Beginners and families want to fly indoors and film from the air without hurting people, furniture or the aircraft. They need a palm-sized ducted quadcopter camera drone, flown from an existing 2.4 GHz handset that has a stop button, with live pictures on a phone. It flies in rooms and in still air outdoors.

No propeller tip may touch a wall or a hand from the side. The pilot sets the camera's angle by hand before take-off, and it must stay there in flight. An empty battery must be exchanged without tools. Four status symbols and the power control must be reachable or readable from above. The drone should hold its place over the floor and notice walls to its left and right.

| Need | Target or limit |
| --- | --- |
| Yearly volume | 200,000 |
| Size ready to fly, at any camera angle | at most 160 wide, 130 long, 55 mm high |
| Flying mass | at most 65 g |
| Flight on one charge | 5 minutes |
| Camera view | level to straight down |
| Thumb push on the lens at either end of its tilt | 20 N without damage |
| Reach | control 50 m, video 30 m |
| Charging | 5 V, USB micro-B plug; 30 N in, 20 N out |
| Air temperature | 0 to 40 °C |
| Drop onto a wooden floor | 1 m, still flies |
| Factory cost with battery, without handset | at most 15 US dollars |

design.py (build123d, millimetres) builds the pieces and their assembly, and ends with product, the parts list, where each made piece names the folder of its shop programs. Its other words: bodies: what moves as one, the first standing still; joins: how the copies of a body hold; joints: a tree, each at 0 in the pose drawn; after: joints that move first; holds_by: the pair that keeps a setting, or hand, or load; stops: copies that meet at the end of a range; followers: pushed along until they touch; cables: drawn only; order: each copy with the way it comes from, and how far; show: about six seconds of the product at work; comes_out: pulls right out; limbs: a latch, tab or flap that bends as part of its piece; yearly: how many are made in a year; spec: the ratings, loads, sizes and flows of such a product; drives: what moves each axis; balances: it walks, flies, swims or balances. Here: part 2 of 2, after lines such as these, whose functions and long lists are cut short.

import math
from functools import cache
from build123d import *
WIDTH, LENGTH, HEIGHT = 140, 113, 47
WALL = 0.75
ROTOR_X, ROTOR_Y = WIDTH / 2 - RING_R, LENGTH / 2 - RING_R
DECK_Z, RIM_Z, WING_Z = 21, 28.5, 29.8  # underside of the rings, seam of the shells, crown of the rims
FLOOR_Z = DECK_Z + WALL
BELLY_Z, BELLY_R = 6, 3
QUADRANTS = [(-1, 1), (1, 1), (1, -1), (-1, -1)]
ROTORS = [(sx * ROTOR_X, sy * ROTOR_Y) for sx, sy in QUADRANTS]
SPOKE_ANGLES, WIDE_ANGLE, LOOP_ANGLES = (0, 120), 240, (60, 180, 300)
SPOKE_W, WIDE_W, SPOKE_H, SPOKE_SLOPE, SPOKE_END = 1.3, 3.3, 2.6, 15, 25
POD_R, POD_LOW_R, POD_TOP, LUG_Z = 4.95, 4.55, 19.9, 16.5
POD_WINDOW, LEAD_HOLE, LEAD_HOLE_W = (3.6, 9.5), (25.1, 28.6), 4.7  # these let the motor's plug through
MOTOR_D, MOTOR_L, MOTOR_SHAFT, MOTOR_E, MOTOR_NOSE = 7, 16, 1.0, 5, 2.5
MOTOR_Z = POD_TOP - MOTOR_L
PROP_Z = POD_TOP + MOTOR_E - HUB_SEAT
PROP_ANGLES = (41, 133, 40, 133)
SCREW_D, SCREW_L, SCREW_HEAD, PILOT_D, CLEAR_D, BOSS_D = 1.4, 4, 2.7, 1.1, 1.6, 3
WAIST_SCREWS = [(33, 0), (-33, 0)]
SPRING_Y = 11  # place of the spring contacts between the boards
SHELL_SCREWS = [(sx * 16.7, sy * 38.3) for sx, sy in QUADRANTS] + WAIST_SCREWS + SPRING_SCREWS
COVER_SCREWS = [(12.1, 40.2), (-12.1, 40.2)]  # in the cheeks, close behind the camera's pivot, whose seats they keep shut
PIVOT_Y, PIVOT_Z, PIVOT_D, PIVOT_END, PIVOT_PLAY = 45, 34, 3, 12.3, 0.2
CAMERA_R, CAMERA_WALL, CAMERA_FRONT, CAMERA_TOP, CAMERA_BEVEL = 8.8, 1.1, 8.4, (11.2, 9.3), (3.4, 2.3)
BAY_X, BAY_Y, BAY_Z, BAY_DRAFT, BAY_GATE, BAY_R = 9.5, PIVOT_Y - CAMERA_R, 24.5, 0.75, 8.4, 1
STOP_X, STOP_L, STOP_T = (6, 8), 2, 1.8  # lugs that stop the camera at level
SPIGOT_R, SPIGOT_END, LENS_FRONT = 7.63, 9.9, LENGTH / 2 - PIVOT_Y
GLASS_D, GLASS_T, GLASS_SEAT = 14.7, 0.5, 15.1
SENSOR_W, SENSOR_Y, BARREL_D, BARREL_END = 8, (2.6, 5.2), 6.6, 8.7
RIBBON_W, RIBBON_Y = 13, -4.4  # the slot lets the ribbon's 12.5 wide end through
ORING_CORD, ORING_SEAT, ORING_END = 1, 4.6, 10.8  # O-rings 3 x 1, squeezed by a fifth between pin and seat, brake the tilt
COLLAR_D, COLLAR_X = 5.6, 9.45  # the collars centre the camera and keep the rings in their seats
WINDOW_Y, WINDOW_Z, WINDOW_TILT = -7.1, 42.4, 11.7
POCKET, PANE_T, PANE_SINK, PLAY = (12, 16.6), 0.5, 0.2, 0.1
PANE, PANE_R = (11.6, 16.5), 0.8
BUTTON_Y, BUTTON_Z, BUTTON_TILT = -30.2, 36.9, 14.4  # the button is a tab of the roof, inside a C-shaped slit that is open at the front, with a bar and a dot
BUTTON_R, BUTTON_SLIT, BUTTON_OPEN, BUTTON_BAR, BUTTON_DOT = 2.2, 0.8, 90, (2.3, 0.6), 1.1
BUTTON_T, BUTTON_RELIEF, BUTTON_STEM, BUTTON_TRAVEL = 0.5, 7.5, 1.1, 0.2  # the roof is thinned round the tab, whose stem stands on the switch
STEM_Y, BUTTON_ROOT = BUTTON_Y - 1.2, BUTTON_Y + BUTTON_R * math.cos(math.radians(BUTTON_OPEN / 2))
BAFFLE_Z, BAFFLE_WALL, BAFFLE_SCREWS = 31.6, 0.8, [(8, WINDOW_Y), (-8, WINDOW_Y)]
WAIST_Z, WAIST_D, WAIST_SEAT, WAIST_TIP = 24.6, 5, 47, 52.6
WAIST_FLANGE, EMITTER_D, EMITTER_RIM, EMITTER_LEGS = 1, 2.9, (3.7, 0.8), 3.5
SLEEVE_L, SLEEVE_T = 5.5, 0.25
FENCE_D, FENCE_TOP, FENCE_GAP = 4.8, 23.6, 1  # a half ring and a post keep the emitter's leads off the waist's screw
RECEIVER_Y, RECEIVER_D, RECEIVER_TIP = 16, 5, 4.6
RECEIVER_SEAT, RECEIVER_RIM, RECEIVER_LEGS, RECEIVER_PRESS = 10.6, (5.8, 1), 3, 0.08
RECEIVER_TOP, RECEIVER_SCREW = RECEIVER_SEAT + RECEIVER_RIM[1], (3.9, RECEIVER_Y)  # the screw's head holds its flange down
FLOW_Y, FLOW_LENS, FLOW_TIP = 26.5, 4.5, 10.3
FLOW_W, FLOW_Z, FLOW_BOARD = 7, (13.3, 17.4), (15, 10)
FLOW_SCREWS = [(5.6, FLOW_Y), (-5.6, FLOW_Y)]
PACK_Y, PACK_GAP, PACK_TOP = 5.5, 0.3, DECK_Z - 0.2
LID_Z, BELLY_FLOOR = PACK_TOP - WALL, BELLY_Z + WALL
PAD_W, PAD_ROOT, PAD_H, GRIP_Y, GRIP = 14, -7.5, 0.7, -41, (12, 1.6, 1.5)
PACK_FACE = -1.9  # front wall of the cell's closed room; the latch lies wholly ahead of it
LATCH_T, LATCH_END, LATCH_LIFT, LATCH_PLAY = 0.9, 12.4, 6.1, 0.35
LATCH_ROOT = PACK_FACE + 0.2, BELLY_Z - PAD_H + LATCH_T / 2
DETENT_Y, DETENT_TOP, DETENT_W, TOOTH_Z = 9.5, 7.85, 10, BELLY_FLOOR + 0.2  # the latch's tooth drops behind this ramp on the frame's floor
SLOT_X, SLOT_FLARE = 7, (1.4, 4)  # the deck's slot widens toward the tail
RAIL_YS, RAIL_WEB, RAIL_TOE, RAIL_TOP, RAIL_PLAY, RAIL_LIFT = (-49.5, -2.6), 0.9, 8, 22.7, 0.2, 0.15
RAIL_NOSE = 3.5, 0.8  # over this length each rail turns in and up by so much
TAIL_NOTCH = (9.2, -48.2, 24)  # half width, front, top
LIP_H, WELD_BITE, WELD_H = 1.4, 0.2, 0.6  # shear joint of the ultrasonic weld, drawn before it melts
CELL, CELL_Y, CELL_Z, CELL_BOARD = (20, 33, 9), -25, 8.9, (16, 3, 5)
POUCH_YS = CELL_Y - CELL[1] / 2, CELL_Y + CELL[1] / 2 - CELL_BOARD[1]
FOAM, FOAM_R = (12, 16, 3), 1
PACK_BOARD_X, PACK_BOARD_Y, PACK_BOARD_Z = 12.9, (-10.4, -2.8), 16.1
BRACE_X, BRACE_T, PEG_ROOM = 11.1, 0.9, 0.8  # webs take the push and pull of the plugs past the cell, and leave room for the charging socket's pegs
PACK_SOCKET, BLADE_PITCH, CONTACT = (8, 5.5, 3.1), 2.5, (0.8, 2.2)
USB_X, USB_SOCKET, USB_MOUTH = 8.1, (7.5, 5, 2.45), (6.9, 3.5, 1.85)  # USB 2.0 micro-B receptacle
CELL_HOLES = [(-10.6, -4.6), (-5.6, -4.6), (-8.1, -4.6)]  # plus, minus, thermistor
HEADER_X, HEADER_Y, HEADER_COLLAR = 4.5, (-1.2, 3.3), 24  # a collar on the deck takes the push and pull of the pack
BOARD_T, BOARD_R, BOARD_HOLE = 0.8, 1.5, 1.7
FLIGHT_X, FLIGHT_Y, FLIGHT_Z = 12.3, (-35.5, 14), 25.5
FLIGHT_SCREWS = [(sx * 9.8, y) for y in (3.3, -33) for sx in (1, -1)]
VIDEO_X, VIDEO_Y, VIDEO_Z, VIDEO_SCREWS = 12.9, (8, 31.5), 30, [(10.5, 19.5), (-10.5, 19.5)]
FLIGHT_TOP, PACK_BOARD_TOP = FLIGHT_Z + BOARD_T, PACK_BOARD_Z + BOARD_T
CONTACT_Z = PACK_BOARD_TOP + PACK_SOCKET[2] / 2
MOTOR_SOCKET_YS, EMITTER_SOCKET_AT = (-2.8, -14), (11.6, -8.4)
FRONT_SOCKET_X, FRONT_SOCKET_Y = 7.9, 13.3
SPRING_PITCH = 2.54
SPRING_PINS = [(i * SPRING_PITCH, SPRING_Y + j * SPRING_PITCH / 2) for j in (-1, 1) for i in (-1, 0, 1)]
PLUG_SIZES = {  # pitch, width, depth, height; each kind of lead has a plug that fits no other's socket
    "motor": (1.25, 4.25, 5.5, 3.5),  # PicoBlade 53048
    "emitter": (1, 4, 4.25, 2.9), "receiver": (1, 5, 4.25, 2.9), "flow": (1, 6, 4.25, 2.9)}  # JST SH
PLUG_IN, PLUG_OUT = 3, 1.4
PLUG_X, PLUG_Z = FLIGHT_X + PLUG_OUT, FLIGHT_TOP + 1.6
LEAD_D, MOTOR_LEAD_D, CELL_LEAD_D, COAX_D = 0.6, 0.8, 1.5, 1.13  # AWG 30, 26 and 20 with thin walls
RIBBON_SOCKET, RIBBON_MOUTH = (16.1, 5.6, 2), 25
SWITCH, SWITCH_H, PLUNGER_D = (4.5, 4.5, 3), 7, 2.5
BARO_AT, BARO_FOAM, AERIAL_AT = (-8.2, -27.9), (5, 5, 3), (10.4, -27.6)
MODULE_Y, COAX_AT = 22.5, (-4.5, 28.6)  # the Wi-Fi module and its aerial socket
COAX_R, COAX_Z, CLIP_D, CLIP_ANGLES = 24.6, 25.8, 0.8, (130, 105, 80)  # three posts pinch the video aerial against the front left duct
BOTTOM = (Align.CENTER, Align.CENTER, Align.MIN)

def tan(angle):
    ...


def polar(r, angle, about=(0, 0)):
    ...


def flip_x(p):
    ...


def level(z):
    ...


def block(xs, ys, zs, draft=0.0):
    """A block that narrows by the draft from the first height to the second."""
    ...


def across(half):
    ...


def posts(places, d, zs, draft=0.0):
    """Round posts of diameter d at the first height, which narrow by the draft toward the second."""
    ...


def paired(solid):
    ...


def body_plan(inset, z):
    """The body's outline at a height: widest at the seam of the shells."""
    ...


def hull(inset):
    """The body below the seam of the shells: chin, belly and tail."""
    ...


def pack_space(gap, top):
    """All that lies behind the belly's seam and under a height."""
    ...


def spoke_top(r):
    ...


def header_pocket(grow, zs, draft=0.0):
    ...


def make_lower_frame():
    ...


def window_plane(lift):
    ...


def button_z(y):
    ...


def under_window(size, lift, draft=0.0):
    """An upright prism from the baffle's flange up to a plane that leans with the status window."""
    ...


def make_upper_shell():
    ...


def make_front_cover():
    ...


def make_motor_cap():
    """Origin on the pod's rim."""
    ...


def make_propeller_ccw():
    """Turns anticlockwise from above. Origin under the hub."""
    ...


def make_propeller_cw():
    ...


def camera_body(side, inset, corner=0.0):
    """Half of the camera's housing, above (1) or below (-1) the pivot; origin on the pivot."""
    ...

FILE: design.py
def camera_half(side):
    with BuildPart() as pin:
        with BuildSketch():
            r, root = PIVOT_D / 2, CAMERA_R - 0.5
            Polygon((root, 0), (PIVOT_END, 0), (PIVOT_END, r - 0.3), (PIVOT_END - 0.4, r), (COLLAR_X, r), (COLLAR_X, COLLAR_D / 2), (root, COLLAR_D / 2), align=None)
        revolve(axis=Axis((0, 0, 0), (side, 0, 0)), revolution_arc=180)
    with BuildPart() as room:
        add(camera_body(side, CAMERA_WALL, CAMERA_WALL / 2))
        # Ribs that cradle the camera module
        add(paired(block((SENSOR_W / 2 - 1.1, SENSOR_W / 2), (SENSOR_Y[0] - 1.3, SENSOR_Y[1] + 1.2), (side * 2.6, side * 12), -0.6)), mode=Mode.SUBTRACT)
    with BuildPart() as half:
        add(camera_body(side, 0))
        add(paired(pin.part))
        add(room.part, mode=Mode.SUBTRACT)
        add(block(across(SENSOR_W / 2 + 0.3), (SENSOR_Y[0] - PLAY, SENSOR_Y[1] + PLAY), (-SENSOR_W / 2, SENSOR_W / 2 + 2 * PLAY)), mode=Mode.SUBTRACT)
    return half.part


@cache
def make_camera_top():
    with BuildPart() as top:
        add(camera_half(1))
        add(paired(block(STOP_X, (-CAMERA_R - STOP_L, -CAMERA_R + 0.5), (0, STOP_T))))
    return top.part


@cache
def make_camera_bottom():
    inner = CAMERA_R - CAMERA_WALL
    with BuildPart() as bottom:
        add(camera_half(-1))
        # Ribs that rise into the top half and locate it
        with BuildPart() as ribs:
            add(paired(block((inner - 1.3, inner + 0.3), (-2.6, -1.4), (0, -CAMERA_R), -0.6)))
            add(camera_body(-1, CAMERA_WALL / 2), mode=Mode.INTERSECT)
            add(paired(block((inner - 1.3, inner - PLAY), (-2.6, -1.4), (0, 1.2), 2)))
        add(block(across(RIBBON_W / 2), (RIBBON_Y - 0.8, RIBBON_Y + 0.8), (-CAMERA_R, -3)), mode=Mode.SUBTRACT)
    return bottom.part


@cache
def make_lens_bezel():
    """A smooth ring. Its axis is z, from the camera's pivot."""
    back, seat, grip, sleeve = CAMERA_FRONT + 0.05, LENS_FRONT - GLASS_T - 0.1, SPIGOT_R + PLAY, BARREL_D / 2 + 2 * PLAY
    with BuildPart() as bezel:
        with BuildSketch(Plane.XZ):
            Polygon((CAMERA_R, back), (CAMERA_R - 0.03, LENS_FRONT - 0.5), (CAMERA_R - 0.35, LENS_FRONT), (GLASS_SEAT / 2, LENS_FRONT), (GLASS_SEAT / 2, seat),
                    (5.8, seat), (5.7, seat - 0.5), (4.4, seat - 0.6), (2.3, BARREL_END + 0.9), (2.2, BARREL_END + PLAY), (sleeve, BARREL_END + PLAY), (sleeve, back), (sleeve + 0.9, back),
                    (sleeve + 0.95, seat - 1.6), (6.3, seat - 1.4), (6.4, seat - 0.95), (grip, seat - 0.95), (grip, back + 0.4), (grip + 0.15, back), align=None)
        revolve(axis=Axis.Z)
    return bezel.part


def make_lens_cover():
    with BuildPart() as cover:
        Cylinder(GLASS_D / 2, GLASS_T, align=BOTTOM)
    return cover.part


def make_status_window():
    with BuildPart() as pane:
        with BuildSketch():
            RectangleRounded(*PANE, PANE_R)
        extrude(amount=PANE_T)
    return pane.part


@cache
def make_light_baffle():
    """One cell over each of the four icons' lamps."""
    size = [v - PLAY for v in POCKET]
    with BuildPart() as baffle:
        with BuildSketch(level(BAFFLE_Z)):
            with Locations((0, WINDOW_Y)):
                Rectangle(*size)
                SlotCenterToCenter(2 * BAFFLE_SCREWS[0][0], BOSS_D + 0.6)
            with Locations(*BAFFLE_SCREWS):
                Circle(CLEAR_D / 2, mode=Mode.SUBTRACT)
        extrude(amount=BAFFLE_WALL)
        add(under_window(size, -PANE_SINK - PANE_T, 0.6))
        for sx, sy in QUADRANTS:
            xs, ys = [sorted((centre + s * 0.35, centre + s * (width / 2 - BAFFLE_WALL - 0.05))) for centre, s, width in zip((0, WINDOW_Y), (sx, sy), size)]
            add(block(xs, ys, (HEIGHT - 3, BAFFLE_Z), 0.6), mode=Mode.SUBTRACT)
    return baffle.part


@cache
def make_waist_window():
    """An opaque hood, so that the emitter shines only out of its mouth. Its axis is z, from the seat outward."""
    r, bore, tip = WAIST_D / 2 + 0.04, EMITTER_D / 2 + PLAY / 2, WAIST_TIP - WAIST_SEAT
    with BuildPart() as window:
        with BuildSketch(Plane.XZ) as profile:
            Polygon((bore - 0.07, tip), (bore, -WAIST_FLANGE), (r + 0.25, -WAIST_FLANGE), (r + 0.25, 0), (r, 0), (r, 1.6), (r - 0.07, tip), align=None)
            fillet(profile.vertices().sort_by_distance((r, tip))[0], 0.7)
        revolve(axis=Axis.Z)
        # A flat on the flange sinks the gate
        add(block(across(WAIST_D), (r + 0.02, WAIST_D), (-WAIST_FLANGE, 0)), mode=Mode.SUBTRACT)
    return window.part


def latch_profile():
    """The latch from its root: the top of its arm and tongue, then round the tooth and back under the pad."""
    pad, tooth, over = BELLY_Z - PAD_H, DETENT_Y + LATCH_PLAY, DETENT_TOP + 0.15
    top = [(PACK_FACE, BELLY_FLOOR + 0.1), (PACK_FACE + 0.7, pad + LATCH_T), (PACK_Y - 1.2, pad + LATCH_T), (PACK_Y - 1.1, over - 0.5), (PACK_Y + 0.4, over + LATCH_T), (LATCH_END, over + LATCH_T)]
    under = [(LATCH_END, over + 0.3), (tooth + 0.4, TOOTH_Z), (tooth, TOOTH_Z), (tooth, over), (PACK_Y + 1, over), (PACK_Y + 0.1, over - 0.9), (PACK_Y, pad), (PAD_ROOT, pad), (PAD_ROOT - 1.2, BELLY_Z + 0.1)]
    return top + under


def socket_notch(play, zs):
    """The place of the blade socket and the charging socket in the pack's front wall."""
    return block((-PACK_SOCKET[0] / 2 - play, USB_X + USB_SOCKET[0] / 2 + play), (PACK_FACE - 3, PACK_FACE + 1), zs)


def pack_web(crest, top):
    """A web along the pack's right side, from the floor up to a crest of points in y and z."""
    with BuildPart() as web:
        with BuildSketch(Plane.YZ.offset(BRACE_X)):
            Polygon((crest[0][0], BELLY_Z), *crest, (crest[-1][0], BELLY_Z), align=None)
        extrude(amount=BRACE_T, both=True)
        add(block((BRACE_X - BRACE_T / 2, BRACE_X + BRACE_T / 2), across(LENGTH), (top, BELLY_Z), -0.6), mode=Mode.INTERSECT)
    return web.part


@cache
def make_battery_case():
    rib, shoulder = 0.75, CELL_BOARD[0] / 2 + 0.8
    stop_y, stop_top = PACK_BOARD_Y[0] - PLAY, PACK_BOARD_TOP + 0.6
    side_ys, side_top = (POUCH_YS[0] + 5, POUCH_YS[1] - 7), CELL_Z + 4
    stop, wall, low = stop_y - rib / 2, PACK_FACE - WALL / 2, PACK_BOARD_Z - PEG_ROOM
    brace = pack_web([(stop, stop_top), (stop - 2, stop_top), (side_ys[1] + rib / 2, side_top), (side_ys[1], side_top)], stop_top)
    tie = pack_web([(wall, PACK_BOARD_Z), (wall - 1, PACK_BOARD_Z), (wall - 1 - PEG_ROOM, low), (stop, low)], stop_top)
    with BuildPart() as gusset:
        with BuildSketch(Plane.YZ):
            ledge = PACK_BOARD_Y[1] - 0.7
            Polygon((PACK_FACE - 0.3, BELLY_Z), (PACK_FACE - 0.3, PACK_BOARD_Z), (ledge, PACK_BOARD_Z), (ledge - 0.1, CELL_Z + 2), (PAD_ROOT - 2, BELLY_Z), align=None)
        extrude(amount=rib, both=True)
        add(block(across(rib / 2), across(LENGTH), (PACK_BOARD_Z, BELLY_Z), -0.6), mode=Mode.INTERSECT)
    with BuildPart() as room:
        add(hull(WALL))
        # Front wall, with two gussets that stiffen the latch's root and carry the board's front edge
        add(block(across(WIDTH / 4), (PACK_FACE - WALL, PACK_FACE), (LID_Z, BELLY_Z), -0.6), mode=Mode.SUBTRACT)
        add(paired(gusset.part.moved(Location((PAD_W / 4, 0)))), mode=Mode.SUBTRACT)
        # Nest of the board: a ledge and a guide on each side, and behind it two stops, which also hold the cell's shoulders
        y = PACK_BOARD_Y[0] + 2.2
        add(paired(block((BRACE_X, WIDTH / 4), (y - rib / 2, y + rib / 2), (PACK_BOARD_Z, BELLY_Z), -0.6)), mode=Mode.SUBTRACT)
        add(paired(block((PACK_BOARD_X + PLAY, WIDTH / 4), (y - rib / 2, y + rib / 2), (PACK_BOARD_Z, PACK_BOARD_TOP))), mode=Mode.SUBTRACT)
        add(paired(block((shoulder, WIDTH / 4), (stop_y - rib, stop_y), (stop_top, BELLY_Z), -0.6)), mode=Mode.SUBTRACT)
        # A brace behind each stop, and under the charging socket a tie from the stop to the front wall
        add([*paired(brace), tie], mode=Mode.SUBTRACT)
        # Ribs beside and behind the cell
        for y in side_ys:
            add(paired(block((CELL[0] / 2 + 0.5, WIDTH / 4), (y - rib / 2, y + rib / 2), (side_top, BELLY_Z), -0.6)), mode=Mode.SUBTRACT)
        add(block(across(WIDTH / 4), (POUCH_YS[0] - 0.5 - rib, POUCH_YS[0] - 0.5), (CELL_Z + 3, BELLY_Z), -0.6), mode=Mode.SUBTRACT)
    with BuildPart() as case:
        add(hull(0))
        add(room.part, mode=Mode.SUBTRACT)
        add(pack_space(PACK_GAP, PACK_TOP), mode=Mode.INTERSECT)
        add(lid_space(), mode=Mode.SUBTRACT)
        add(socket_notch(PLAY, (PACK_BOARD_TOP - PLAY, PACK_TOP)), mode=Mode.SUBTRACT)
        # Latch: a pad between two slits, whose tongue reaches into the front belly
        add(block(across(PAD_W / 2 + 1), (LATCH_ROOT[0], LATCH_END), (0, BELLY_FLOOR + 0.1)), mode=Mode.SUBTRACT)
        with BuildSketch(Plane.YZ):
            Polygon(*latch_profile()[::-1], align=None)
        extrude(amount=PAD_W / 2, both=True)
        # Grip rib under the tail
        add(block(across(GRIP[0] / 2), (GRIP_Y - GRIP[1] / 2, GRIP_Y + GRIP[1] / 2), (BELLY_Z + 0.1, BELLY_Z - GRIP[2]), 8))
    return case.part


def lid_space(gap=0.0):
    return block(across(WIDTH / 4), (-LENGTH, PACK_FACE - gap), (LID_Z, HEIGHT))


def lid_plan(inset, z):
    """The outline of the cell's room at a height."""
    with BuildSketch(level(z)) as plan:
        add(Pos(0, 0, -z) * body_plan(inset, z))
        with Locations((0, PACK_FACE - inset)):
            Rectangle(WIDTH, LENGTH, align=(Align.CENTER, Align.MAX), mode=Mode.INTERSECT)
    return plan.sketch


def along_rail(section):
    """Sweeps a section along the right-hand rail; at the nose it turns in, and all of it that lies over the deck rises."""
    length, turn = RAIL_NOSE
    stations = (RAIL_YS[0], 0), (RAIL_YS[1] - length, 0), (RAIL_YS[1], turn)
    return Solid.make_loft([Wire.make_polygon([(x - d, y, z + d * (z > DECK_Z)) for x, z in section]) for y, d in stations], ruled=True)


@cache
def make_battery_lid():
    lip_z, web, toe_z = LID_Z - LIP_H, SLOT_X - RAIL_PLAY, FLOOR_Z + RAIL_LIFT
    with BuildPart() as lip:
        # Its tip finds the case; the bead above it is wider than the case's mouth, and shears into the wall as it is welded
        loft([lid_plan(inset, z) for inset, z in ((WALL + 0.2, lip_z), (WALL + 0.05, LID_Z - WELD_H - 0.3), (WALL - WELD_BITE, LID_Z - WELD_H), (WALL - WELD_BITE, LID_Z))], ruled=True)
        extrude(lid_plan(2 * WALL + 0.15, lip_z), LIP_H, dir=(0, 0, 1), mode=Mode.SUBTRACT)
        add(socket_notch(2 * PLAY, (lip_z, LID_Z)), mode=Mode.SUBTRACT)
    with BuildPart() as lid:
        extrude(lid_plan(0, LID_Z), WALL, dir=(0, 0, 1))
        add(lip.part)
        # Tab that shuts the notch over the charging socket, and two ribs that hold the board down
        add(block((USB_X - USB_SOCKET[0] / 2, USB_X + USB_SOCKET[0] / 2), (PACK_FACE - WALL, PACK_FACE), (LID_Z, PACK_BOARD_TOP + USB_SOCKET[2] + PLAY)))
        add(paired(block((PACK_BOARD_X - 1.6, PACK_BOARD_X - 0.8), (PACK_BOARD_Y[0] + 0.4, PACK_BOARD_Y[0] + 2.2), (LID_Z, PACK_BOARD_TOP + PLAY), 0.6)))
        # Two rails that ride on the deck, and the rib that shuts the tail's notch
        add(paired(along_rail([(web - RAIL_WEB, PACK_TOP), (web, PACK_TOP), (web, toe_z), (RAIL_TOE, toe_z), (RAIL_TOE, RAIL_TOP), (web - RAIL_WEB, RAIL_TOP)])))
        add(block(across(RAIL_TOE), (RAIL_YS[0] - WALL, RAIL_YS[0]), (PACK_TOP, TAIL_NOTCH[2] - PACK_GAP)))
    return lid.part


def foam_pad(size):
    with BuildPart() as pad:
        with BuildSketch():
            RectangleRounded(size[0], size[1], FOAM_R)
        extrude(amount=size[2])
    return pad.part


def make_cell_pad():
    return foam_pad(FOAM)


def make_barometer_foam():
    return foam_pad(BARO_FOAM)


def bare_board(half, ys, screws):
    with BuildPart() as board:
        with BuildSketch():
            with Locations((0, sum(ys) / 2)):
                RectangleRounded(2 * half, ys[1] - ys[0], BOARD_R)
            if screws:
                with Locations(*screws):
                    Circle(BOARD_HOLE / 2, mode=Mode.SUBTRACT)
        extrude(amount=BOARD_T)
    return board.part


def make_flight_board():
    return bare_board(FLIGHT_X, FLIGHT_Y, FLIGHT_SCREWS)


def make_video_board():
    return bare_board(VIDEO_X, VIDEO_Y, VIDEO_SCREWS)


def make_pack_board():
    return bare_board(PACK_BOARD_X, PACK_BOARD_Y, [])


# Bought parts


def make_motor_can():
    with BuildPart() as can:
        with Locations((0, 0, -MOTOR_L / 2)):
            Cylinder(MOTOR_D / 2, MOTOR_L)
        fillet(can.edges().group_by(Axis.Z)[-1], 0.4)
        with Locations((0, 0, 0.2)):
            Cylinder(MOTOR_NOSE / 2, 0.6)
        with Locations((0, 0, -MOTOR_L)):
            Cylinder(MOTOR_D / 2 - 0.5, 0.8, mode=Mode.SUBTRACT)
        with Locations((0, 0, 0.5)):
            Hole(MOTOR_SHAFT / 2 + 0.03, MOTOR_L - 1.5)
    return can.part


def make_motor_shaft():
    with BuildPart() as shaft:
        with Locations((0, 0, MOTOR_E)):
            Cylinder(MOTOR_SHAFT / 2, MOTOR_E + MOTOR_L - 3, align=(Align.CENTER, Align.CENTER, Align.MAX))
        chamfer(shaft.edges().group_by(Axis.Z)[-1], 0.1)
    return shaft.part


def make_screw():
    with BuildPart() as screw:
        with BuildSketch(Plane.XZ):
            Polygon((0, -SCREW_L), (0.15, -SCREW_L), (SCREW_D / 2, 1.12 - SCREW_L), (SCREW_D / 2, 0), (SCREW_HEAD / 2, 0), (SCREW_HEAD / 2, 0.67), (0.95, 1.16), (0, 1.16), align=None)
        revolve(axis=Axis.Z)
        with Locations((0, 0, 1.16)):
            Box(1.5, 0.35, 1.24, mode=Mode.SUBTRACT)
            Box(0.35, 1.5, 1.24, mode=Mode.SUBTRACT)
    return screw.part


def make_friction_ring():
    with BuildPart() as ring:
        Torus((PIVOT_D + ORING_CORD) / 2, ORING_CORD / 2)
    return ring.part


def make_camera_module():
    with BuildPart() as module:
        add(block(across(SENSOR_W / 2), SENSOR_Y, across(SENSOR_W / 2)))
        with BuildSketch(Plane.XZ.offset(-SENSOR_Y[1])):
            Circle(BARREL_D / 2)
        extrude(amount=SENSOR_Y[1] - BARREL_END)
        with Locations((0, BARREL_END - 1.5, 0)):
            Sphere(2.1)
    return module.part


def make_flow_camera():
    with BuildPart() as camera:
        add(posts([(0, 0)], FLOW_LENS, (FLOW_TIP, FLOW_Z[0])))
        fillet(camera.edges().sort_by(Axis.Z)[0], 0.5)
        add(block(across(FLOW_W / 2), across(FLOW_W / 2), FLOW_Z))
        add(block(across(FLOW_BOARD[0] / 2), across(FLOW_BOARD[1] / 2), (FLOW_Z[1], FLOW_Z[1] + BOARD_T)))
        add(posts([(x, 0) for x, _ in FLOW_SCREWS], BOARD_HOLE, (FLOW_Z[1], DECK_Z)), mode=Mode.SUBTRACT)
        add(block(across(2), (-1.5, 2.5), (FLOW_Z[1] + BOARD_T, FLOW_Z[1] + 2 * BOARD_T)))
    return camera.part


def make_emitter():
    """Origin on the flange's front face."""
    with BuildPart() as emitter:
        Cylinder(EMITTER_D / 2, 4.3, align=BOTTOM)
        fillet(emitter.edges().sort_by(Axis.Z)[-1], 1.4)
        add(posts([(0, 0)], EMITTER_RIM[0], (0, -EMITTER_RIM[1])))
        add(posts([(0, 1.27), (0, -1.27)], 0.5, (-EMITTER_RIM[1], -EMITTER_RIM[1] - EMITTER_LEGS)))
    return emitter.part

def make_emitter_sleeve():
    """As shrunk over the emitter's flange, legs and solder joints."""
    with BuildPart() as sleeve:
        for wall, mode in ((SLEEVE_T, Mode.ADD), (-0.01, Mode.SUBTRACT)):
            for z, thick, wide in ((0, EMITTER_RIM[0] - 0.001, EMITTER_RIM[0]), (-EMITTER_RIM[1], EMITTER_RIM[0] - 0.001, EMITTER_RIM[0]), (-2.6, 0.8, 3.3), (-SLEEVE_L, 0.7, 3.3)):
                with BuildSketch(level(z)):
                    SlotOverall(wide + 2 * wall + 0.01, thick + 2 * wall, rotation=90)
            loft(ruled=True, mode=mode)
    return sleeve.part


def make_receiver():
    with BuildPart() as receiver:
        add(posts([(0, 0)], RECEIVER_D, (RECEIVER_TIP, RECEIVER_SEAT)))
        fillet(receiver.edges().sort_by(Axis.Z)[0], RECEIVER_D / 2 - 0.1)
        add(posts([(0, 0)], RECEIVER_RIM[0], (RECEIVER_SEAT, RECEIVER_TOP)))
        add(posts([(x, 0) for x in (-1.5, 0, 1.5)], 0.5, (RECEIVER_TOP, RECEIVER_TOP + RECEIVER_LEGS)))
    return receiver.part


def cell_seam():
    """The foil's sealed edge, under the protection board."""
    return block(across(CELL_BOARD[0] / 2 - 1), (CELL[1] / 2 - CELL_BOARD[1], CELL[1] / 2 - 0.6), (1.2, 1.5))


def make_cell():
    width, length, thick = CELL
    with BuildPart() as cell:
        add(block(across(width / 2), (-length / 2, length / 2 - CELL_BOARD[1]), (0, thick)))
        fillet(cell.edges().filter_by(Axis.Y), 2)
        add(cell_seam())
    return cell.part


def make_cell_protection():
    width, length, thick = CELL_BOARD
    with BuildPart() as tape:
        add(block(across(width / 2), (CELL[1] / 2 - length, CELL[1] / 2), (0.5, 0.5 + thick)))
        fillet(tape.edges().filter_by(Axis.X), 0.6)
        add(cell_seam(), mode=Mode.SUBTRACT)
    return tape.part


def contacts(ys, grow=0.0):
    return [block((x - CONTACT[0] / 2 - grow, x + CONTACT[0] / 2 + grow), ys, (CONTACT_Z - CONTACT[1] / 2 - grow, CONTACT_Z + CONTACT[1] / 2 + grow)) for x in (-BLADE_PITCH, 0, BLADE_PITCH)]


def make_pack_socket():
    rear = PACK_FACE - PACK_SOCKET[1]
    with BuildPart() as socket:
        add(block(across(PACK_SOCKET[0] / 2), (rear, PACK_FACE), (PACK_BOARD_TOP, PACK_BOARD_TOP + PACK_SOCKET[2])))
        add(contacts((rear + 0.8, PACK_FACE + 1)), mode=Mode.SUBTRACT)
        chamfer([e for w in socket.faces().sort_by(Axis.Y)[-1].inner_wires() for e in w.edges()], 0.3)
    return socket.part


def make_charge_socket():
    (width, depth, height), (wide, deep, high) = USB_SOCKET, USB_MOUTH
    with BuildPart() as socket:
        add(block(across(width / 2), (-depth, 0), (0, height)))
        with BuildSketch(Plane.XZ):
            low = (height - high) / 2
            edge = [(2.7, low), (wide / 2, low + 0.75), (wide / 2, low + high)]
            Polygon(*edge, *[flip_x(p) for p in edge[::-1]], align=None)
        extrude(amount=deep, mode=Mode.SUBTRACT)
        add(block(across(2.5), (-deep, -0.8), (low + 1, low + 1.6)))
    return socket.part


def make_blade_header():
    with BuildPart() as header:
        add(header_pocket(0, (CONTACT_Z - 1.8, FLIGHT_Z)))
        add(contacts((PACK_FACE - 4, HEADER_Y[0])))
        chamfer(header.edges().group_by(Axis.Y)[0], 0.3)
    return header.part


def make_spring_contacts():
    """At their working height, 0.8 shorter than free."""
    with BuildPart() as springs:
        add(posts(SPRING_PINS, 1.1, (FLIGHT_TOP, VIDEO_Z)))
        fillet(springs.edges().group_by(Axis.Z)[0], 0.4)
        add(block(across(1.5 * SPRING_PITCH), (SPRING_Y - SPRING_PITCH, SPRING_Y + SPRING_PITCH), (VIDEO_Z - 2.2, VIDEO_Z)))
    return springs.part


def plug_nose(kind, grip):
    """The plug's nose with its key; the socket's mouth lies at y = 0 and looks along +y."""
    _, width, _, height = PLUG_SIZES[kind]
    return [block(across(width / 2 - 0.5 + grip), (-PLUG_IN, 0), (0.5 - grip, height - 0.7 + grip)), block(across(0.4), (-PLUG_IN, 0), (1, height - 0.35))]


def make_socket(kind):
    _, width, depth, height = PLUG_SIZES[kind]
    with BuildPart() as socket:
        add(block(across(width / 2), (-depth, 0), (0, height)))
        add(plug_nose(kind, 0), mode=Mode.SUBTRACT)
    return socket.part


def make_plug(kind):
    _, width, _, height = PLUG_SIZES[kind]
    with BuildPart() as plug:
        add(plug_nose(kind, 0.01))
        add(block(across(width / 2), (0, PLUG_OUT), (0.3, height - 0.2)))
    return plug.part


def make_ribbon_socket():
    width, depth, height = RIBBON_SOCKET
    with BuildPart() as socket:
        add(block(across(width / 2), (-depth, 0), (0, height)))
        add(block(across(6.3), (-3, 0), (height / 2 - 0.2, height / 2 + 0.2)), mode=Mode.SUBTRACT)
    return socket.part


def make_switch_base():
    with BuildPart() as base:
        Box(*SWITCH, align=BOTTOM)
        add(posts([(0, 0)], PLUNGER_D + PLAY, (SWITCH[2], SWITCH[2] - 0.6 - BUTTON_TRAVEL)), mode=Mode.SUBTRACT)
    return base.part


def make_switch_plunger():
    with BuildPart() as plunger:
        add(posts([(0, 0)], PLUNGER_D, (SWITCH[2] - 0.6, SWITCH_H)))
        chamfer(plunger.edges().group_by(Axis.Z)[-1], 0.2)
    return plunger.part


# Places
RIGHT = -90
MOTOR_PLACES = [Location((x, y, POD_TOP)) for x, y in ROTORS]
CAP_PLACES = [Location((x, y, POD_TOP), (0, 0, 0 if x > 0 else 180)) for x, y in ROTORS]
PROP_PLACES = [Location((x, y, PROP_Z), (0, 0, a)) for (x, y), a in zip(ROTORS, PROP_ANGLES)]
CAMERA = Location((0, PIVOT_Y, PIVOT_Z))
LENS = CAMERA * Rotation(-90, 0, 0)
RING_X = (COLLAR_X + ORING_END) / 2
WAIST_PLACES = [Location((sx * WAIST_SEAT, 0, WAIST_Z), (0, sx * 90, 0)) for sx in (1, -1)]
MOTOR_SOCKETS = [Location((sx * FLIGHT_X, MOTOR_SOCKET_YS[sy < 0], FLIGHT_TOP), (0, 0, sx * RIGHT)) for sx, sy in QUADRANTS]
EMITTER_SOCKETS = [Location((sx * EMITTER_SOCKET_AT[0], EMITTER_SOCKET_AT[1], FLIGHT_TOP), (0, 0, sx * RIGHT)) for sx in (1, -1)]
RECEIVER_SOCKET, FLOW_SOCKET = [Location((sx * FRONT_SOCKET_X, FRONT_SOCKET_Y, FLIGHT_TOP)) for sx in (-1, 1)]
EMITTER_PLACES = [place * Location((0, 0, -WAIST_FLANGE)) for place in WAIST_PLACES]
RIBBON_PLACE = Location((0, RIBBON_MOUTH, VIDEO_Z), (0, 180, 0))
USB_PLACE = Location((USB_X, PACK_FACE - 0.25, PACK_BOARD_TOP))
SWITCH_PLACE = Location((0, STEM_Y, FLIGHT_TOP))
CELL_PLACE = Location((0, CELL_Y, CELL_Z))
PAD_PLACES = [Location((0, sum(POUCH_YS) / 2, (sum(gap) - FOAM[2]) / 2)) for gap in ((BELLY_FLOOR, CELL_Z), (CELL_Z + CELL[2], LID_Z))]
SCREW_PLACES = [Location((*p, FLIGHT_TOP)) for p in FLIGHT_SCREWS] + [
    Location((*p, z), (180, 0, 0)) for places, z in ((BAFFLE_SCREWS, BAFFLE_Z), (COVER_SCREWS, PIVOT_Z - WALL), (VIDEO_SCREWS, VIDEO_Z), (SHELL_SCREWS, DECK_Z)) for p in places] + [
    Location((*p, FLOW_Z[1] + BOARD_T)) for p in FLOW_SCREWS] + [Location((*RECEIVER_SCREW, RECEIVER_TOP))]


def wire(d, finish, points, body="frame"):
    """A lead through points, each with the way it runs there."""
    return {"d": d, "finish": finish, "through": [[body, [round(v, 2) for v in p], [round(v, 3) for v in Vector(way).normalized()]] for p, way in points]}


def quadrant(points, sx, sy):
    return [((sx * p[0], sy * p[1], p[2]), (sx * w[0], sy * w[1], w[2])) for p, w in points]


def loom(d, finishes, pitch, points):
    """Leads side by side; each point carries the direction in which they lie next to each other."""
    spread = [(k - (len(finishes) - 1) / 2) * pitch for k in range(len(finishes))]
    return [wire(d, f, [(tuple(Vector(p) + Vector(side) * s), way) for p, way, side in points]) for f, s in zip(finishes, spread)]


def motor_lead(sx, sy, side):
    """From under the can, up the pod's slot, under the wide spoke, into the waist and to its plug."""
    out, beside = Vector(*polar(1, WIDE_ANGLE)), Vector(*polar(side * MOTOR_LEAD_D / 2, WIDE_ANGLE + 90))
    under, slope = lambda r: spoke_top(r) - WALL - 0.6, tan(SPOKE_SLOPE)
    course = [(-0.7, MOTOR_Z + 0.4, 0.2, -1), (1.7, MOTOR_Z - 1.6, 1, 0), (4.2, MOTOR_Z + 0.9, 0, 1), (4.2, under(6.1) - 2.5, 0, 1), (6.1, under(6.1), 1, slope),
              (23, under(23), 1, slope), (LEAD_HOLE[0], DECK_Z - 0.5, 1, 0.25), (27.2, FLOOR_Z + 0.6, 0.35, 1)]
    points = quadrant([(tuple(Vector(ROTOR_X, ROTOR_Y, z) + out * r + beside), tuple(out * dr + Vector(0, 0, dz))) for r, z, dr, dz in course], sx, sy)
    y = MOTOR_SOCKET_YS[sy < 0] + sy * -side * 0.6
    bend = ((23.5, 1.2 - side * 0.5, PLUG_Z - 1.6), (-1, -0.7, 0.4)) if sy > 0 else ((23, -6.6 + side * 0.5, PLUG_Z - 1.8), (-1, -0.9, 0.4))
    return points + quadrant([bend, ((PLUG_X + 1, y, PLUG_Z), (-1, 0, 0)), ((PLUG_X, y, PLUG_Z), (-1, 0, 0))], sx, 1)


def emitter_lead(sx, side):
    """Out of the sleeve, between the fence and its post, and to its plug."""
    x, y, inward, rim = EMITTER_SOCKET_AT[0] + PLUG_OUT, EMITTER_SOCKET_AT[1] + side * 0.5, (-1, 0, 0), WAIST_SEAT - WAIST_FLANGE
    return quadrant([((rim - EMITTER_RIM[1] - EMITTER_LEGS, side * 1.27, WAIST_Z), inward), ((rim - SLEEVE_L, side * 1.27, WAIST_Z), inward),
                     ((36.5, -1.6 + side * 0.5, FENCE_TOP), (-1, -0.7, -0.3)), ((WAIST_SCREWS[0][0], (side * LEAD_D - FENCE_D - FENCE_GAP) / 2, FENCE_TOP - 0.8), inward),
                     ((28.5, -1.5 + side * 0.4, WAIST_Z + 0.6), (-1, 0.1, 0.8)), ((23, -3.2 + side * 0.5, PLUG_Z), (-1, -0.7, 0)), ((x + 1.7, y, DATA_Z), inward), ((x, y, DATA_Z), inward)], sx, 1)


def cell_lead(hole):
    """A quarter turn from the protection board up into the pack board."""
    x, y = hole
    front = CELL_Y + CELL[1] / 2
    return [((x + 3.4, front, CELL_Z + 2.3), (-3.4, y - front, 0)), ((x, y, PACK_BOARD_Z), (0, 0, 1))]


def video_aerial():
    """From the Wi-Fi module, past the screw boss, into the hollow rim of the front left ring, far from the boards and the control radio."""
    ring = [((*polar(COAX_R, a, (ROTOR_X, ROTOR_Y)), COAX_Z), (*polar(1, a - 90), 0)) for a in (*CLIP_ANGLES, CLIP_ANGLES[-1] - 10)]
    return quadrant([((*flip_x(COAX_AT), 33), (1, 0, -0.1)), ((9.5, 28.8, 32.3), (1, 0.15, -0.2)), ((13.2, 31.8, 31.4), (0.4, 1, -0.4)), ((14.2, 38.3, 27.6), (0.25, 1, -0.5)),
                     ((19, 42, COAX_Z), (1, 0.5, 0)), *ring], -1, 1)


X, Y = (1, 0, 0), (0, 1, 0)
DATA_Y, DATA_Z = FRONT_SOCKET_Y + PLUG_OUT, FLIGHT_TOP + 1.4
# Supply rails and what hangs on them
#   VBAT, 3.7 V (3.0 to 4.2), 4 A in hover and 10 A at most: 12 A cell and its protection board -> AWG 20 leads, and the thermistor's -> pack board -> 12 A socket and blades J1
#   -> planes of the flight board
#     motors 1 to 4, 1.2 A each in hover, 2.1 A at full throttle: 5 A MOSFETs Q1 to Q4 with flyback diodes -> J2 to J5 -> two AWG 26 leads each
#       each returns through a 20 milliohm shunt; the controller ramps the duty to stay under 2.4 A, and stops all four if one stays at that limit for 0.2 s (a blocked propeller)
#     infrared emitters, 30 mA each: Q5, Q8 -> J6, J7 -> two leads each
#   VSW, the cell's voltage through Q6 while the power button or the controller holds ON high, 0.4 A: head light and four icon lamps
#     video board, 0.3 A: J8 -> six spring contacts -> step-down converter, 3.3 V, which passes the cell's voltage through as that sags; the controller shuts it down when the module reports 80 C
#       the module needs 3.0 V, so on a nearly flat pack the controller eases the throttle to keep VSW over 3.1 V, and then lands
#       front camera, 2.8 and 1.2 V: its ribbon -> socket on the video board
#   3.0 V, 0.1 A of 0.3: regulator U5, also switched by ON -> controller, inertial sensor, barometer, radio, tail light
#     downward camera, 20 mA: J9 -> four leads; infrared receiver, 1 mA: J10 -> three leads
#   Charging: with the pack out, 5 V at its keyed micro-B socket -> charge controller on the pack board, 4.2 V and 0.26 A, with a lamp that glows through the lid
#   Stop: the handset's stop button makes the controller drop all four gates; pull-down resistors hold them off while it is unpowered
# No lead runs between the upper shell and the lower frame
CABLES = [
    *[wire(MOTOR_LEAD_D, f"{colour} plastic", motor_lead(sx, sy, side)) for sx, sy in QUADRANTS for side, colour in zip((1, -1), ("black", "white") if sx != sy else ("red", "blue"))],
    *[wire(LEAD_D, f"{colour} plastic", emitter_lead(sx, side)) for sx in (1, -1) for side, colour in ((-sx, "red"), (sx, "black"))],
    *loom(LEAD_D, ["white plastic", "black plastic", "red plastic"], 1, [
        ((-FRONT_SOCKET_X, DATA_Y, DATA_Z), Y, X), ((-FRONT_SOCKET_X, DATA_Y + 2.6, DATA_Z - 2.8), (0, 0, -1), X), ((-4, RECEIVER_Y + 0.5, 19.5), (0.9, -0.1, -1), X),
        ((0, RECEIVER_Y, RECEIVER_TOP + RECEIVER_LEGS), (0, 0, -1), (1.5, 0, 0))]),
    *loom(LEAD_D, ["white plastic", "yellow plastic", "black plastic", "red plastic"], 1, [
        ((FRONT_SOCKET_X, DATA_Y, DATA_Z), Y, X), ((FRONT_SOCKET_X - 1, DATA_Y + 3.6, DATA_Z - 2), (-0.4, 0.8, -0.8), X), ((3, FLOW_Y - 4.2, FLOW_Z[1] + BOARD_T), (0, 0, -1), X)]),
    {"d": 0.15, "finish": "orange plastic", "through": [
        ["frame", [0, RIBBON_MOUTH, VIDEO_Z - 1], [0, 1, 0]], ["frame", [0, RIBBON_MOUTH + 2.5, VIDEO_Z - 4], [0, 0, -1]], ["frame", [0, RIBBON_MOUTH + 5.5, DECK_Z - 0.5], [0, 1, 0]],
        ["frame", [0, BAY_Y - 2.5, BAY_Z], [0, 0.3, 1]],
        ["camera", [0, PIVOT_Y + RIBBON_Y - 1.6, PIVOT_Z - CAMERA_R - 0.1], [0, 1, 0]], ["camera", [0, PIVOT_Y + RIBBON_Y, PIVOT_Z - 7.2], [0, 0, 1]],
        ["camera", [0, PIVOT_Y + SENSOR_Y[0], PIVOT_Z - 3], [0, 1, 0]]]},
    # Aerial of the control radio, a quarter wave long, and that of the video link, a coaxial lead whose last quarter wave is unscreened
    wire(0.5, "grey plastic", [((*AERIAL_AT, FLIGHT_TOP), (0, 0, 1)), ((10.3, -25, FLIGHT_TOP + 5), Y), ((11.6, 2, FLIGHT_TOP + 6.5), Y)]),
    wire(COAX_D, "grey plastic", video_aerial()),
    *[wire(d, f"{colour} plastic", cell_lead(hole), "battery") for d, colour, hole in zip((CELL_LEAD_D, CELL_LEAD_D, LEAD_D), ("red", "black", "white"), CELL_HOLES)],
]

if __name__ == "__main__":
    can, shaft, cap, screw = make_motor_can(), make_motor_shaft(), make_motor_cap(), make_screw()
    waist_window, emitter, sleeve, ring, pad = make_waist_window(), make_emitter(), make_emitter_sleeve(), make_friction_ring(), make_cell_pad()
    sockets, plugs = {kind: make_socket(kind) for kind in PLUG_SIZES}, {kind: make_plug(kind) for kind in PLUG_SIZES}
    assembly = Compound(children=[
        Location() * make_lower_frame(),  # Lower frame-1
        Location() * make_upper_shell(),  # Upper shell-1
        Location() * make_front_cover(),  # Front cover-1
        *[place * can for place in MOTOR_PLACES],  # Motor can
        *[place * shaft for place in MOTOR_PLACES],  # Motor shaft
        *[place * cap for place in CAP_PLACES],  # Motor cap
        *[place * make_propeller_cw() for place in PROP_PLACES[0::2]],  # Propeller CW
        *[place * make_propeller_ccw() for place in PROP_PLACES[1::2]],  # Propeller CCW
        CAMERA * make_camera_top(),  # Camera top-1
        CAMERA * make_camera_bottom(),  # Camera bottom-1
        CAMERA * make_camera_module(),  # Camera module-1
        LENS * make_lens_bezel(),  # Lens bezel-1
        LENS * Location((0, 0, LENS_FRONT - GLASS_T - 0.1)) * make_lens_cover(),  # Lens cover-1
        *[CAMERA * Location((sx * RING_X, 0, 0), (0, 90, 0)) * ring for sx in (1, -1)],  # Friction ring
        Location(window_plane(-PANE_SINK - PANE_T)) * make_status_window(),  # Status window-1
        Location() * make_light_baffle(),  # Light baffle-1
        *[place * waist_window for place in WAIST_PLACES],  # Waist window
        *[place * emitter for place in EMITTER_PLACES],  # Infrared emitter
        *[place * sleeve for place in EMITTER_PLACES],  # Emitter sleeve
        Location((0, RECEIVER_Y, 0)) * make_receiver(),  # Infrared receiver-1
        Location((0, FLOW_Y, 0)) * make_flow_camera(),  # Downward camera-1
        Location((0, 0, FLIGHT_Z)) * make_flight_board(),  # Flight board-1
        Location((0, 0, VIDEO_Z)) * make_video_board(),  # Video board-1
        Location((*BARO_AT, FLIGHT_TOP)) * make_barometer_foam(),  # Barometer foam-1
        SWITCH_PLACE * make_switch_base(),  # Power switch-1
        SWITCH_PLACE * make_switch_plunger(),  # Switch plunger-1
        Location() * make_blade_header(),  # Blade header-1
        RIBBON_PLACE * make_ribbon_socket(),  # Ribbon socket-1
        *[place * sockets["motor"] for place in MOTOR_SOCKETS],  # Lead socket
        *[place * plugs["motor"] for place in MOTOR_SOCKETS],  # Lead plug
        *[place * sockets["emitter"] for place in EMITTER_SOCKETS],  # Emitter socket
        *[place * plugs["emitter"] for place in EMITTER_SOCKETS],  # Emitter plug
        FLOW_SOCKET * sockets["flow"],  # Data socket-1
        FLOW_SOCKET * plugs["flow"],  # Data plug-1
        RECEIVER_SOCKET * sockets["receiver"],  # Receiver socket-1
        RECEIVER_SOCKET * plugs["receiver"],  # Receiver plug-1
        Location() * make_spring_contacts(),  # Spring contacts-1
        Location() * make_battery_case(),  # Battery case-1
        Location() * make_battery_lid(),  # Battery lid-1
        Location((0, 0, PACK_BOARD_Z)) * make_pack_board(),  # Pack board-1
        Location() * make_pack_socket(),  # Pack socket-1
        USB_PLACE * make_charge_socket(),  # Charge socket-1
        CELL_PLACE * make_cell(),  # Cell-1
        CELL_PLACE * make_cell_protection(),  # Cell protection-1
        *[place * pad for place in PAD_PLACES],  # Cell pad
        *[place * screw for place in SCREW_PLACES],  # Screw
    ])


def copies(name, *numbers):
    return [f"{name}-{n}" for n in numbers]


def put(names, way=None, travel=None):
    return {"put": names, "from": way, "travel": travel} if way else {"put": names}


def moulded(folder, material, finish):
    return {"folder": folder, "material": material, "finish": finish}


def bought(name, material, finish, grams):
    return {"bought": name, "material": material, "finish": finish, "grams": grams}


UP, DOWN, AHEAD, BEHIND, STARBOARD, PORT = [0, 0, 1], [0, 0, -1], [0, 1, 0], [0, -1, 0], [1, 0, 0], [-1, 0, 0]
WHITE, BLACK = "#e4e4e6 plastic", "#1c1c1e plastic"
MOTOR = "coreless motor 7 x 16, shaft 1, 3.7 V, 23000 rpm/V, 0.6 ohm"  # two each of the clockwise and the anticlockwise kind
POUCH = "lithium polymer pouch cell 902030, 3.7 V, 400 mAh, 30C, with protection board and thermistor"
TACT = "tactile switch TL3305C, 4.5 x 4.5 x 7, surface mount, 1.6 N"
TAB_R = BUTTON_R - BUTTON_SLIT / 2 + 0.02
TAB_PRESS = round(math.degrees(BUTTON_TRAVEL / (BUTTON_ROOT - STEM_Y + BUTTON_STEM / 2)), 1)
ROTOR_NAMES = ["front left rotor", "front right rotor", "rear right rotor", "rear left rotor"]
PROPELLERS = ["Propeller CW-1", "Propeller CCW-1", "Propeller CW-2", "Propeller CCW-2"]
FLIGHT_PARTS = copies("Lead socket", 1, 2, 3, 4) + copies("Emitter socket", 1, 2) + ["Data socket-1", "Receiver socket-1"]


def spin(turns):
    return {name: -360 * turns * (-1) ** k for k, name in enumerate(ROTOR_NAMES)}


product = {
    "name": "Ducted quadcopter camera drone",
    "yearly": 200000,
    "pieces": {
        "Lower frame": moulded("lower_frame", "PP", WHITE),  # PP impact copolymer
        "Upper shell": moulded("upper_shell", "PP", WHITE),  # PP impact copolymer
        "Front cover": moulded("front_cover", "PP", WHITE),  # PP impact copolymer
        "Motor cap": moulded("motor_cap", "PP", WHITE),
        "Propeller CW": moulded("propeller_cw", "PP", BLACK),
        "Propeller CCW": moulded("propeller_ccw", "PP", BLACK),
        "Camera top": moulded("camera_top", "ABS", BLACK),
        "Camera bottom": moulded("camera_bottom", "ABS", BLACK),
        "Lens bezel": moulded("lens_bezel", "ABS", BLACK),
        "Light baffle": moulded("light_baffle", "PP", BLACK),
        "Waist window": moulded("waist_window", "ABS", BLACK),
        "Battery case": moulded("battery_case", "PP", WHITE),  # PP impact copolymer
        "Battery lid": moulded("battery_lid", "PP", WHITE),  # PP impact copolymer, as the case that it is welded to
        "Lens cover": {"folder": "lens_cover", "material": "PC", "finish": "clear"},
        "Status window": {"folder": "status_window", "material": "PC", "finish": "#0c0c10 plastic"},
        "Cell pad": {"folder": "cell_pad", "material": "foam", "finish": "black foam"},
        "Barometer foam": {"folder": "barometer_foam", "material": "foam", "finish": "black foam"},
        "Flight board": {"folder": "flight_board", "material": "FR4", "finish": "green"},
        "Video board": {"folder": "video_board", "material": "FR4", "finish": "green"},
        "Pack board": {"folder": "pack_board", "material": "FR4", "finish": "green"},
        "Motor can": bought(MOTOR, "steel, nickel plated", "nickel", 2.75),
        "Motor shaft": bought(MOTOR, "stainless steel", "steel", 0.15),
        "Cell": bought(POUCH, "cell in aluminium foil", "aluminium", 9.4),
        "Cell protection": bought(POUCH, "polyimide tape over a board", "yellow", 0.6),
        "Camera module": bought("camera module OV2640, 8 x 8, with lens and 24-way ribbon, 2.8 V", "plastic and glass", "#202838 plastic", 0.4),
        "Downward camera": bought("optical flow camera module with lens, two screw holes, I2C, 3 V 20 mA", "plastic and glass", "black plastic", 0.5),
        "Infrared emitter": bought("infrared LED 3 mm, 940 nm, 1.4 V, 30 mA, 0.04 W", "epoxy", "#14141c plastic", 0.08),
        "Emitter sleeve": bought("heat-shrink sleeve 4.8, opaque black, 6 long", "polyolefin", "black plastic", 0.02),
        "Infrared receiver": bought("infrared receiver, round 5 mm, 38 kHz, 3 V 1 mA", "epoxy", "#0c0c10 plastic", 0.2),
        "Power switch": bought(TACT, "plastic and steel", "steel", 0.13),
        "Switch plunger": bought(TACT, "plastic", "black plastic", 0.03),
        "Blade header": bought("battery blade connector, 3 ways, 2.5 pitch, 12 A, angled, for boards", "nylon and brass", "black plastic", 0.55),
        "Pack socket": bought("battery blade socket, 3 ways, 2.5 pitch, 12 A, for boards", "nylon and bronze", "black plastic", 0.3),
        "Charge socket": bought("USB micro-B receptacle 105017, 5 V 1.8 A", "stainless steel and LCP", "steel", 0.2),
        "Spring contacts": bought("spring contact block, 2 x 3 pins, 2.54 pitch, 4.5 free, 0.5 N and 2 A a pin", "nylon and gilt brass", "black plastic", 0.2),
        "Ribbon socket": bought("FPC socket FH12, 24 ways, 0.5 pitch", "LCP and bronze", "beige plastic", 0.2),
        "Lead socket": bought("PicoBlade header 53048, 2 ways, 1.25 pitch, angled, 2.5 A with AWG 26", "nylon and bronze", "beige plastic", 0.06),
        "Lead plug": bought("PicoBlade plug 51021, 2 ways, 1.25 pitch, 2.5 A with AWG 26", "nylon and bronze", "white plastic", 0.04),
        "Emitter socket": bought("JST SH header, 2 ways, 1.0 pitch, side entry, 1 A", "nylon and bronze", "beige plastic", 0.05),
        "Emitter plug": bought("JST SH plug, 2 ways, 1.0 pitch, 1 A", "nylon and bronze", "white plastic", 0.02),
        "Data socket": bought("JST SH header, 4 ways, 1.0 pitch, side entry, 1 A", "nylon and bronze", "beige plastic", 0.07),
        "Data plug": bought("JST SH plug, 4 ways, 1.0 pitch, 1 A", "nylon and bronze", "white plastic", 0.04),
        "Receiver socket": bought("JST SH header, 3 ways, 1.0 pitch, side entry, 1 A", "nylon and bronze", "beige plastic", 0.06),
        "Receiver plug": bought("JST SH plug, 3 ways, 1.0 pitch, 1 A", "nylon and bronze", "white plastic", 0.03),
        "Friction ring": {"bought": "ORING 3x1"},
        "Screw": {"bought": "TAPPING 1.4x4"},
    },
    "bodies": {
        "frame": ["Lower frame-1"],
        **{name: [f"Motor shaft-{k + 1}", PROPELLERS[k]] for k, name in enumerate(ROTOR_NAMES)},
        "camera": ["Camera top-1", "Camera bottom-1", "Camera module-1", "Lens bezel-1", "Lens cover-1", *copies("Friction ring", 1, 2)],
        "battery": ["Battery case-1", "Battery lid-1", "Pack board-1", "Pack socket-1", "Charge socket-1", "Cell-1", "Cell protection-1", *copies("Cell pad", 1, 2)],
        "button": ["Switch plunger-1"],
    },
    "joins": [
        *[[f"Motor can-{k}", "Lower frame-1", "press"] for k in (1, 2, 3, 4)],
        *[[f"Motor cap-{k}", "Lower frame-1", "snap"] for k in (1, 2, 3, 4)],
        *[[name, f"Motor shaft-{k + 1}", "press"] for k, name in enumerate(PROPELLERS)],
        ["Upper shell-1", "Lower frame-1", "press"],  # the eight pins at the rims; eight screws hold the rest
        ["Front cover-1", "Upper shell-1", "snap"],  # at its rear edge; two screws hold its front
        ["Camera module-1", "Camera bottom-1", "glue"],
        ["Camera top-1", "Camera bottom-1", "glue"],
        ["Lens bezel-1", "Camera bottom-1", "glue"],
        ["Lens bezel-1", "Camera top-1", "glue"],
        ["Lens cover-1", "Lens bezel-1", "glue"],
        *[[f"Waist window-{k}", "Lower frame-1", "press"] for k in (1, 2)],
        *[[f"Infrared emitter-{k}", f"Waist window-{k}", "glue"] for k in (1, 2)],
        *[[f"Emitter sleeve-{k}", f"Infrared emitter-{k}", "press"] for k in (1, 2)],  # shrunk on
        ["Infrared receiver-1", "Lower frame-1", "press"],
        ["Barometer foam-1", "Flight board-1", "glue"],  # self-adhesive round its edge
        *[[name, "Flight board-1", "solder"] for name in FLIGHT_PARTS + ["Power switch-1", "Blade header-1"]],
        *[[name, "Video board-1", "solder"] for name in ("Spring contacts-1", "Ribbon socket-1")],
        *[[name, "Pack board-1", "solder"] for name in ("Pack socket-1", "Charge socket-1")],
        # The plugs hold by their makers' friction locks
        *[[f"{kind} plug-{k + 1}", f"{kind} socket-{k + 1}", "press"] for kind, count in (("Lead", 4), ("Emitter", 2), ("Data", 1), ("Receiver", 1)) for k in range(count)],
        ["Battery lid-1", "Battery case-1", "weld"],  # ultrasonic, at the shear bead round the lid's lip
        *[[name, "Cell-1", "glue"] for name in copies("Cell pad", 1, 2) + ["Cell protection-1"]],  # the pads are self-adhesive; the protection board comes taped on
    ],
    "joints": [
        *[{"name": name, "type": "hinge", "on": "frame", "moves": name, "at": [*ROTORS[k], POD_TOP], "axis": UP} for k, name in enumerate(ROTOR_NAMES)],
        # The camera is set by hand
        {"name": "camera tilt", "type": "hinge", "on": "frame", "moves": "camera", "at": [0, PIVOT_Y, PIVOT_Z], "axis": PORT, "range": [0, 90], "holds_by": ["Friction ring-1", "Front cover-1"]},
        # The catch is the tooth of the case's latch, behind the ramp on the frame's floor
        {"name": "battery", "type": "slide", "on": "frame", "moves": "battery", "at": [0, RAIL_YS[1], DECK_Z], "axis": BEHIND, "range": [0, 45], "comes_out": True,
         "after": {"latch": LATCH_LIFT}, "holds_by": ["Battery case-1", "Lower frame-1"]},
        {"name": "button", "type": "slide", "on": "frame", "moves": "button", "at": [0, STEM_Y, FLIGHT_TOP + SWITCH[2]], "axis": DOWN, "range": [0, BUTTON_TRAVEL], "holds_by": ["Switch plunger-1", "Power switch-1"]},
    ],

    "limbs": [{"name": "latch", "of": "Battery case-1", "box": [[-PAD_W / 2 - 0.5, LATCH_ROOT[0], 0], [PAD_W / 2 + 0.5, LATCH_END + 1, DETENT_TOP + 2]],
               "at": [0, *LATCH_ROOT], "axis": STARBOARD, "range": [0, LATCH_LIFT]},
              {"name": "power tab", "of": "Upper shell-1", "box": [[-TAB_R, BUTTON_Y - TAB_R, FLIGHT_TOP + SWITCH_H - 0.5], [TAB_R, BUTTON_ROOT, BUTTON_Z + 1]],
               "at": [0, BUTTON_ROOT, button_z(BUTTON_ROOT) - BUTTON_T / 2], "axis": STARBOARD, "range": [0, TAB_PRESS]}],
    "followers": [{"joint": "button", "between": ["Switch plunger-1", "power tab"], "toward": -1}],  # the switch's dome holds its plunger against the tab's stem
    "stops": [
        {"joint": "camera tilt", "at": 0, "between": ["Camera top-1", "Upper shell-1"]},
        {"joint": "camera tilt", "at": 90, "between": ["Lens bezel-1", "Lower frame-1"]},
        {"joint": "battery", "at": 0, "between": ["Battery lid-1", "Lower frame-1"]},
        {"joint": "button", "at": BUTTON_TRAVEL, "between": ["Switch plunger-1", "Power switch-1"]},
    ],
    # 0.415 mN m an ampere: 1.5 A rated, 2.4 A at the current limit. A propeller lifts 17.3 g and takes 0.57 mN m at 40000 rpm, so the craft hovers at 36500 rpm.
    # With the drop in pack and leads, full throttle lifts 101 g on a fresh pack, 88 g at half charge and 75 g at 3.6 V, where the throttle is eased
    "drives": [{"joint": name, "by": [f"Motor can-{k + 1}", f"Motor shaft-{k + 1}"], "rated": 0.0006, "peak": 0.00095, "speed": 45000 * 6} for k, name in enumerate(ROTOR_NAMES)],
    "balances": True,
    "cables": CABLES,
    "order": [
        put(["Lower frame-1"]),
        *[put([f"Motor can-{k}", f"Motor shaft-{k}"], UP, 30) for k in (1, 2, 3, 4)],
        put(copies("Motor cap", 1, 2, 3, 4), UP, 20),
        put(["Downward camera-1"], UP, 30),
        put(copies("Screw", 19, 20), UP, 22),
        put(["Infrared receiver-1"], UP, 30),
        put(["Screw-21"], UP, 25),
        *[step for k, inward in ((1, -1), (2, 1)) for step in (
            {"group": f"waist sensor {k}", "steps": [put([f"Waist window-{k}"]), *[put([f"{name}-{k}"], [inward, 0, 0], 8) for name in ("Infrared emitter", "Emitter sleeve")]]},
            {"put": [f"@waist sensor {k}"], "path": [[inward * 7, 0, 0], [0, 0, 15]]})],
        {"group": "flight controller", "steps": [
            put(["Flight board-1"]), put(FLIGHT_PARTS + ["Barometer foam-1"], UP, 8), put(["Power switch-1", "Switch plunger-1"], UP, 8), put(["Blade header-1"], DOWN, 12)]},
        put(["@flight controller"], UP, 25),
        put(copies("Screw", 1, 2, 3, 4), UP, 12),
        # Each motor comes with its plug, which goes through the pod's window and the deck before the can goes in
        {"put": copies("Lead plug", 2, 3) + ["Emitter plug-1"], "path": [[4, 0, 0], [0, 0, 12]]},
        {"put": copies("Lead plug", 1, 4) + ["Emitter plug-2"], "path": [[-4, 0, 0], [0, 0, 12]]},
        {"put": ["Data plug-1", "Receiver plug-1"], "path": [[0, 4, 0], [0, 0, 12]]},
        {"group": "camera head", "steps": [
            put(["Camera bottom-1"]), put(["Camera module-1"], UP, 12), put(["Camera top-1"], UP, 12), put(["Lens bezel-1"], AHEAD, 8), put(["Lens cover-1"], AHEAD, 5),
            put(["Friction ring-1"], STARBOARD, 5), put(["Friction ring-2"], PORT, 5)]},
        {"group": "video unit", "steps": [put(["Video board-1"]), put(["Spring contacts-1", "Ribbon socket-1"], DOWN, 6)]},
        {"group": "top", "steps": [
            put(["Upper shell-1"]), put(["Status window-1"], DOWN, 25), put(["Light baffle-1"], DOWN, 25), put(copies("Screw", 5, 6), DOWN, 22),
            put(["@camera head"], UP, 25), put(["Front cover-1"], UP, 20), put(copies("Screw", 7, 8), DOWN, 18),
            # Ribbon and aerial are plugged while the video board is still at the start of its travel, clear of the shell
            put(["@video unit"], DOWN, 15), put(copies("Screw", 9, 10), DOWN, 15)]},
        # Closing the shells presses the spring contacts onto the flight board
        put(["@top"], UP, 20),
        put(copies("Screw", 11, 12, 13, 14, 15, 16, 17, 18), DOWN, 28),
        put(PROPELLERS, UP, 28),
        {"group": "padded cell", "steps": [put(["Cell-1", "Cell protection-1"]), put(["Cell pad-1"], DOWN, 5), put(["Cell pad-2"], UP, 5)]},
        {"group": "charger", "steps": [put(["Pack board-1"]), put(["Pack socket-1", "Charge socket-1"], UP, 8)]},
        # The cell's leads are soldered into the board first; both then drop into their nests together
        {"group": "pack", "steps": [put(["Battery case-1"]), put(["@padded cell", "@charger"], UP, 18), put(["Battery lid-1"], UP, 18)]},
        put(["@pack"], BEHIND, 70),
    ],
    "show": [
        {"move": {"camera tilt": 90}, "seconds": 1.2},
        {"move": {"camera tilt": 0}, "seconds": 1.2},
        {"move": {"power tab": TAB_PRESS}, "seconds": 0.3},
        {"move": {"power tab": 0}, "light": True, "seconds": 0.3},
        {"move": spin(2), "seconds": 1},
        {"move": spin(10), "seconds": 2.4, "steady": True},
    ],
    "spec": {"size": [WIDTH, LENGTH, HEIGHT], "grams": 55, "volts": 3.7, "watts": 15, "run_hours": 0.083},
}
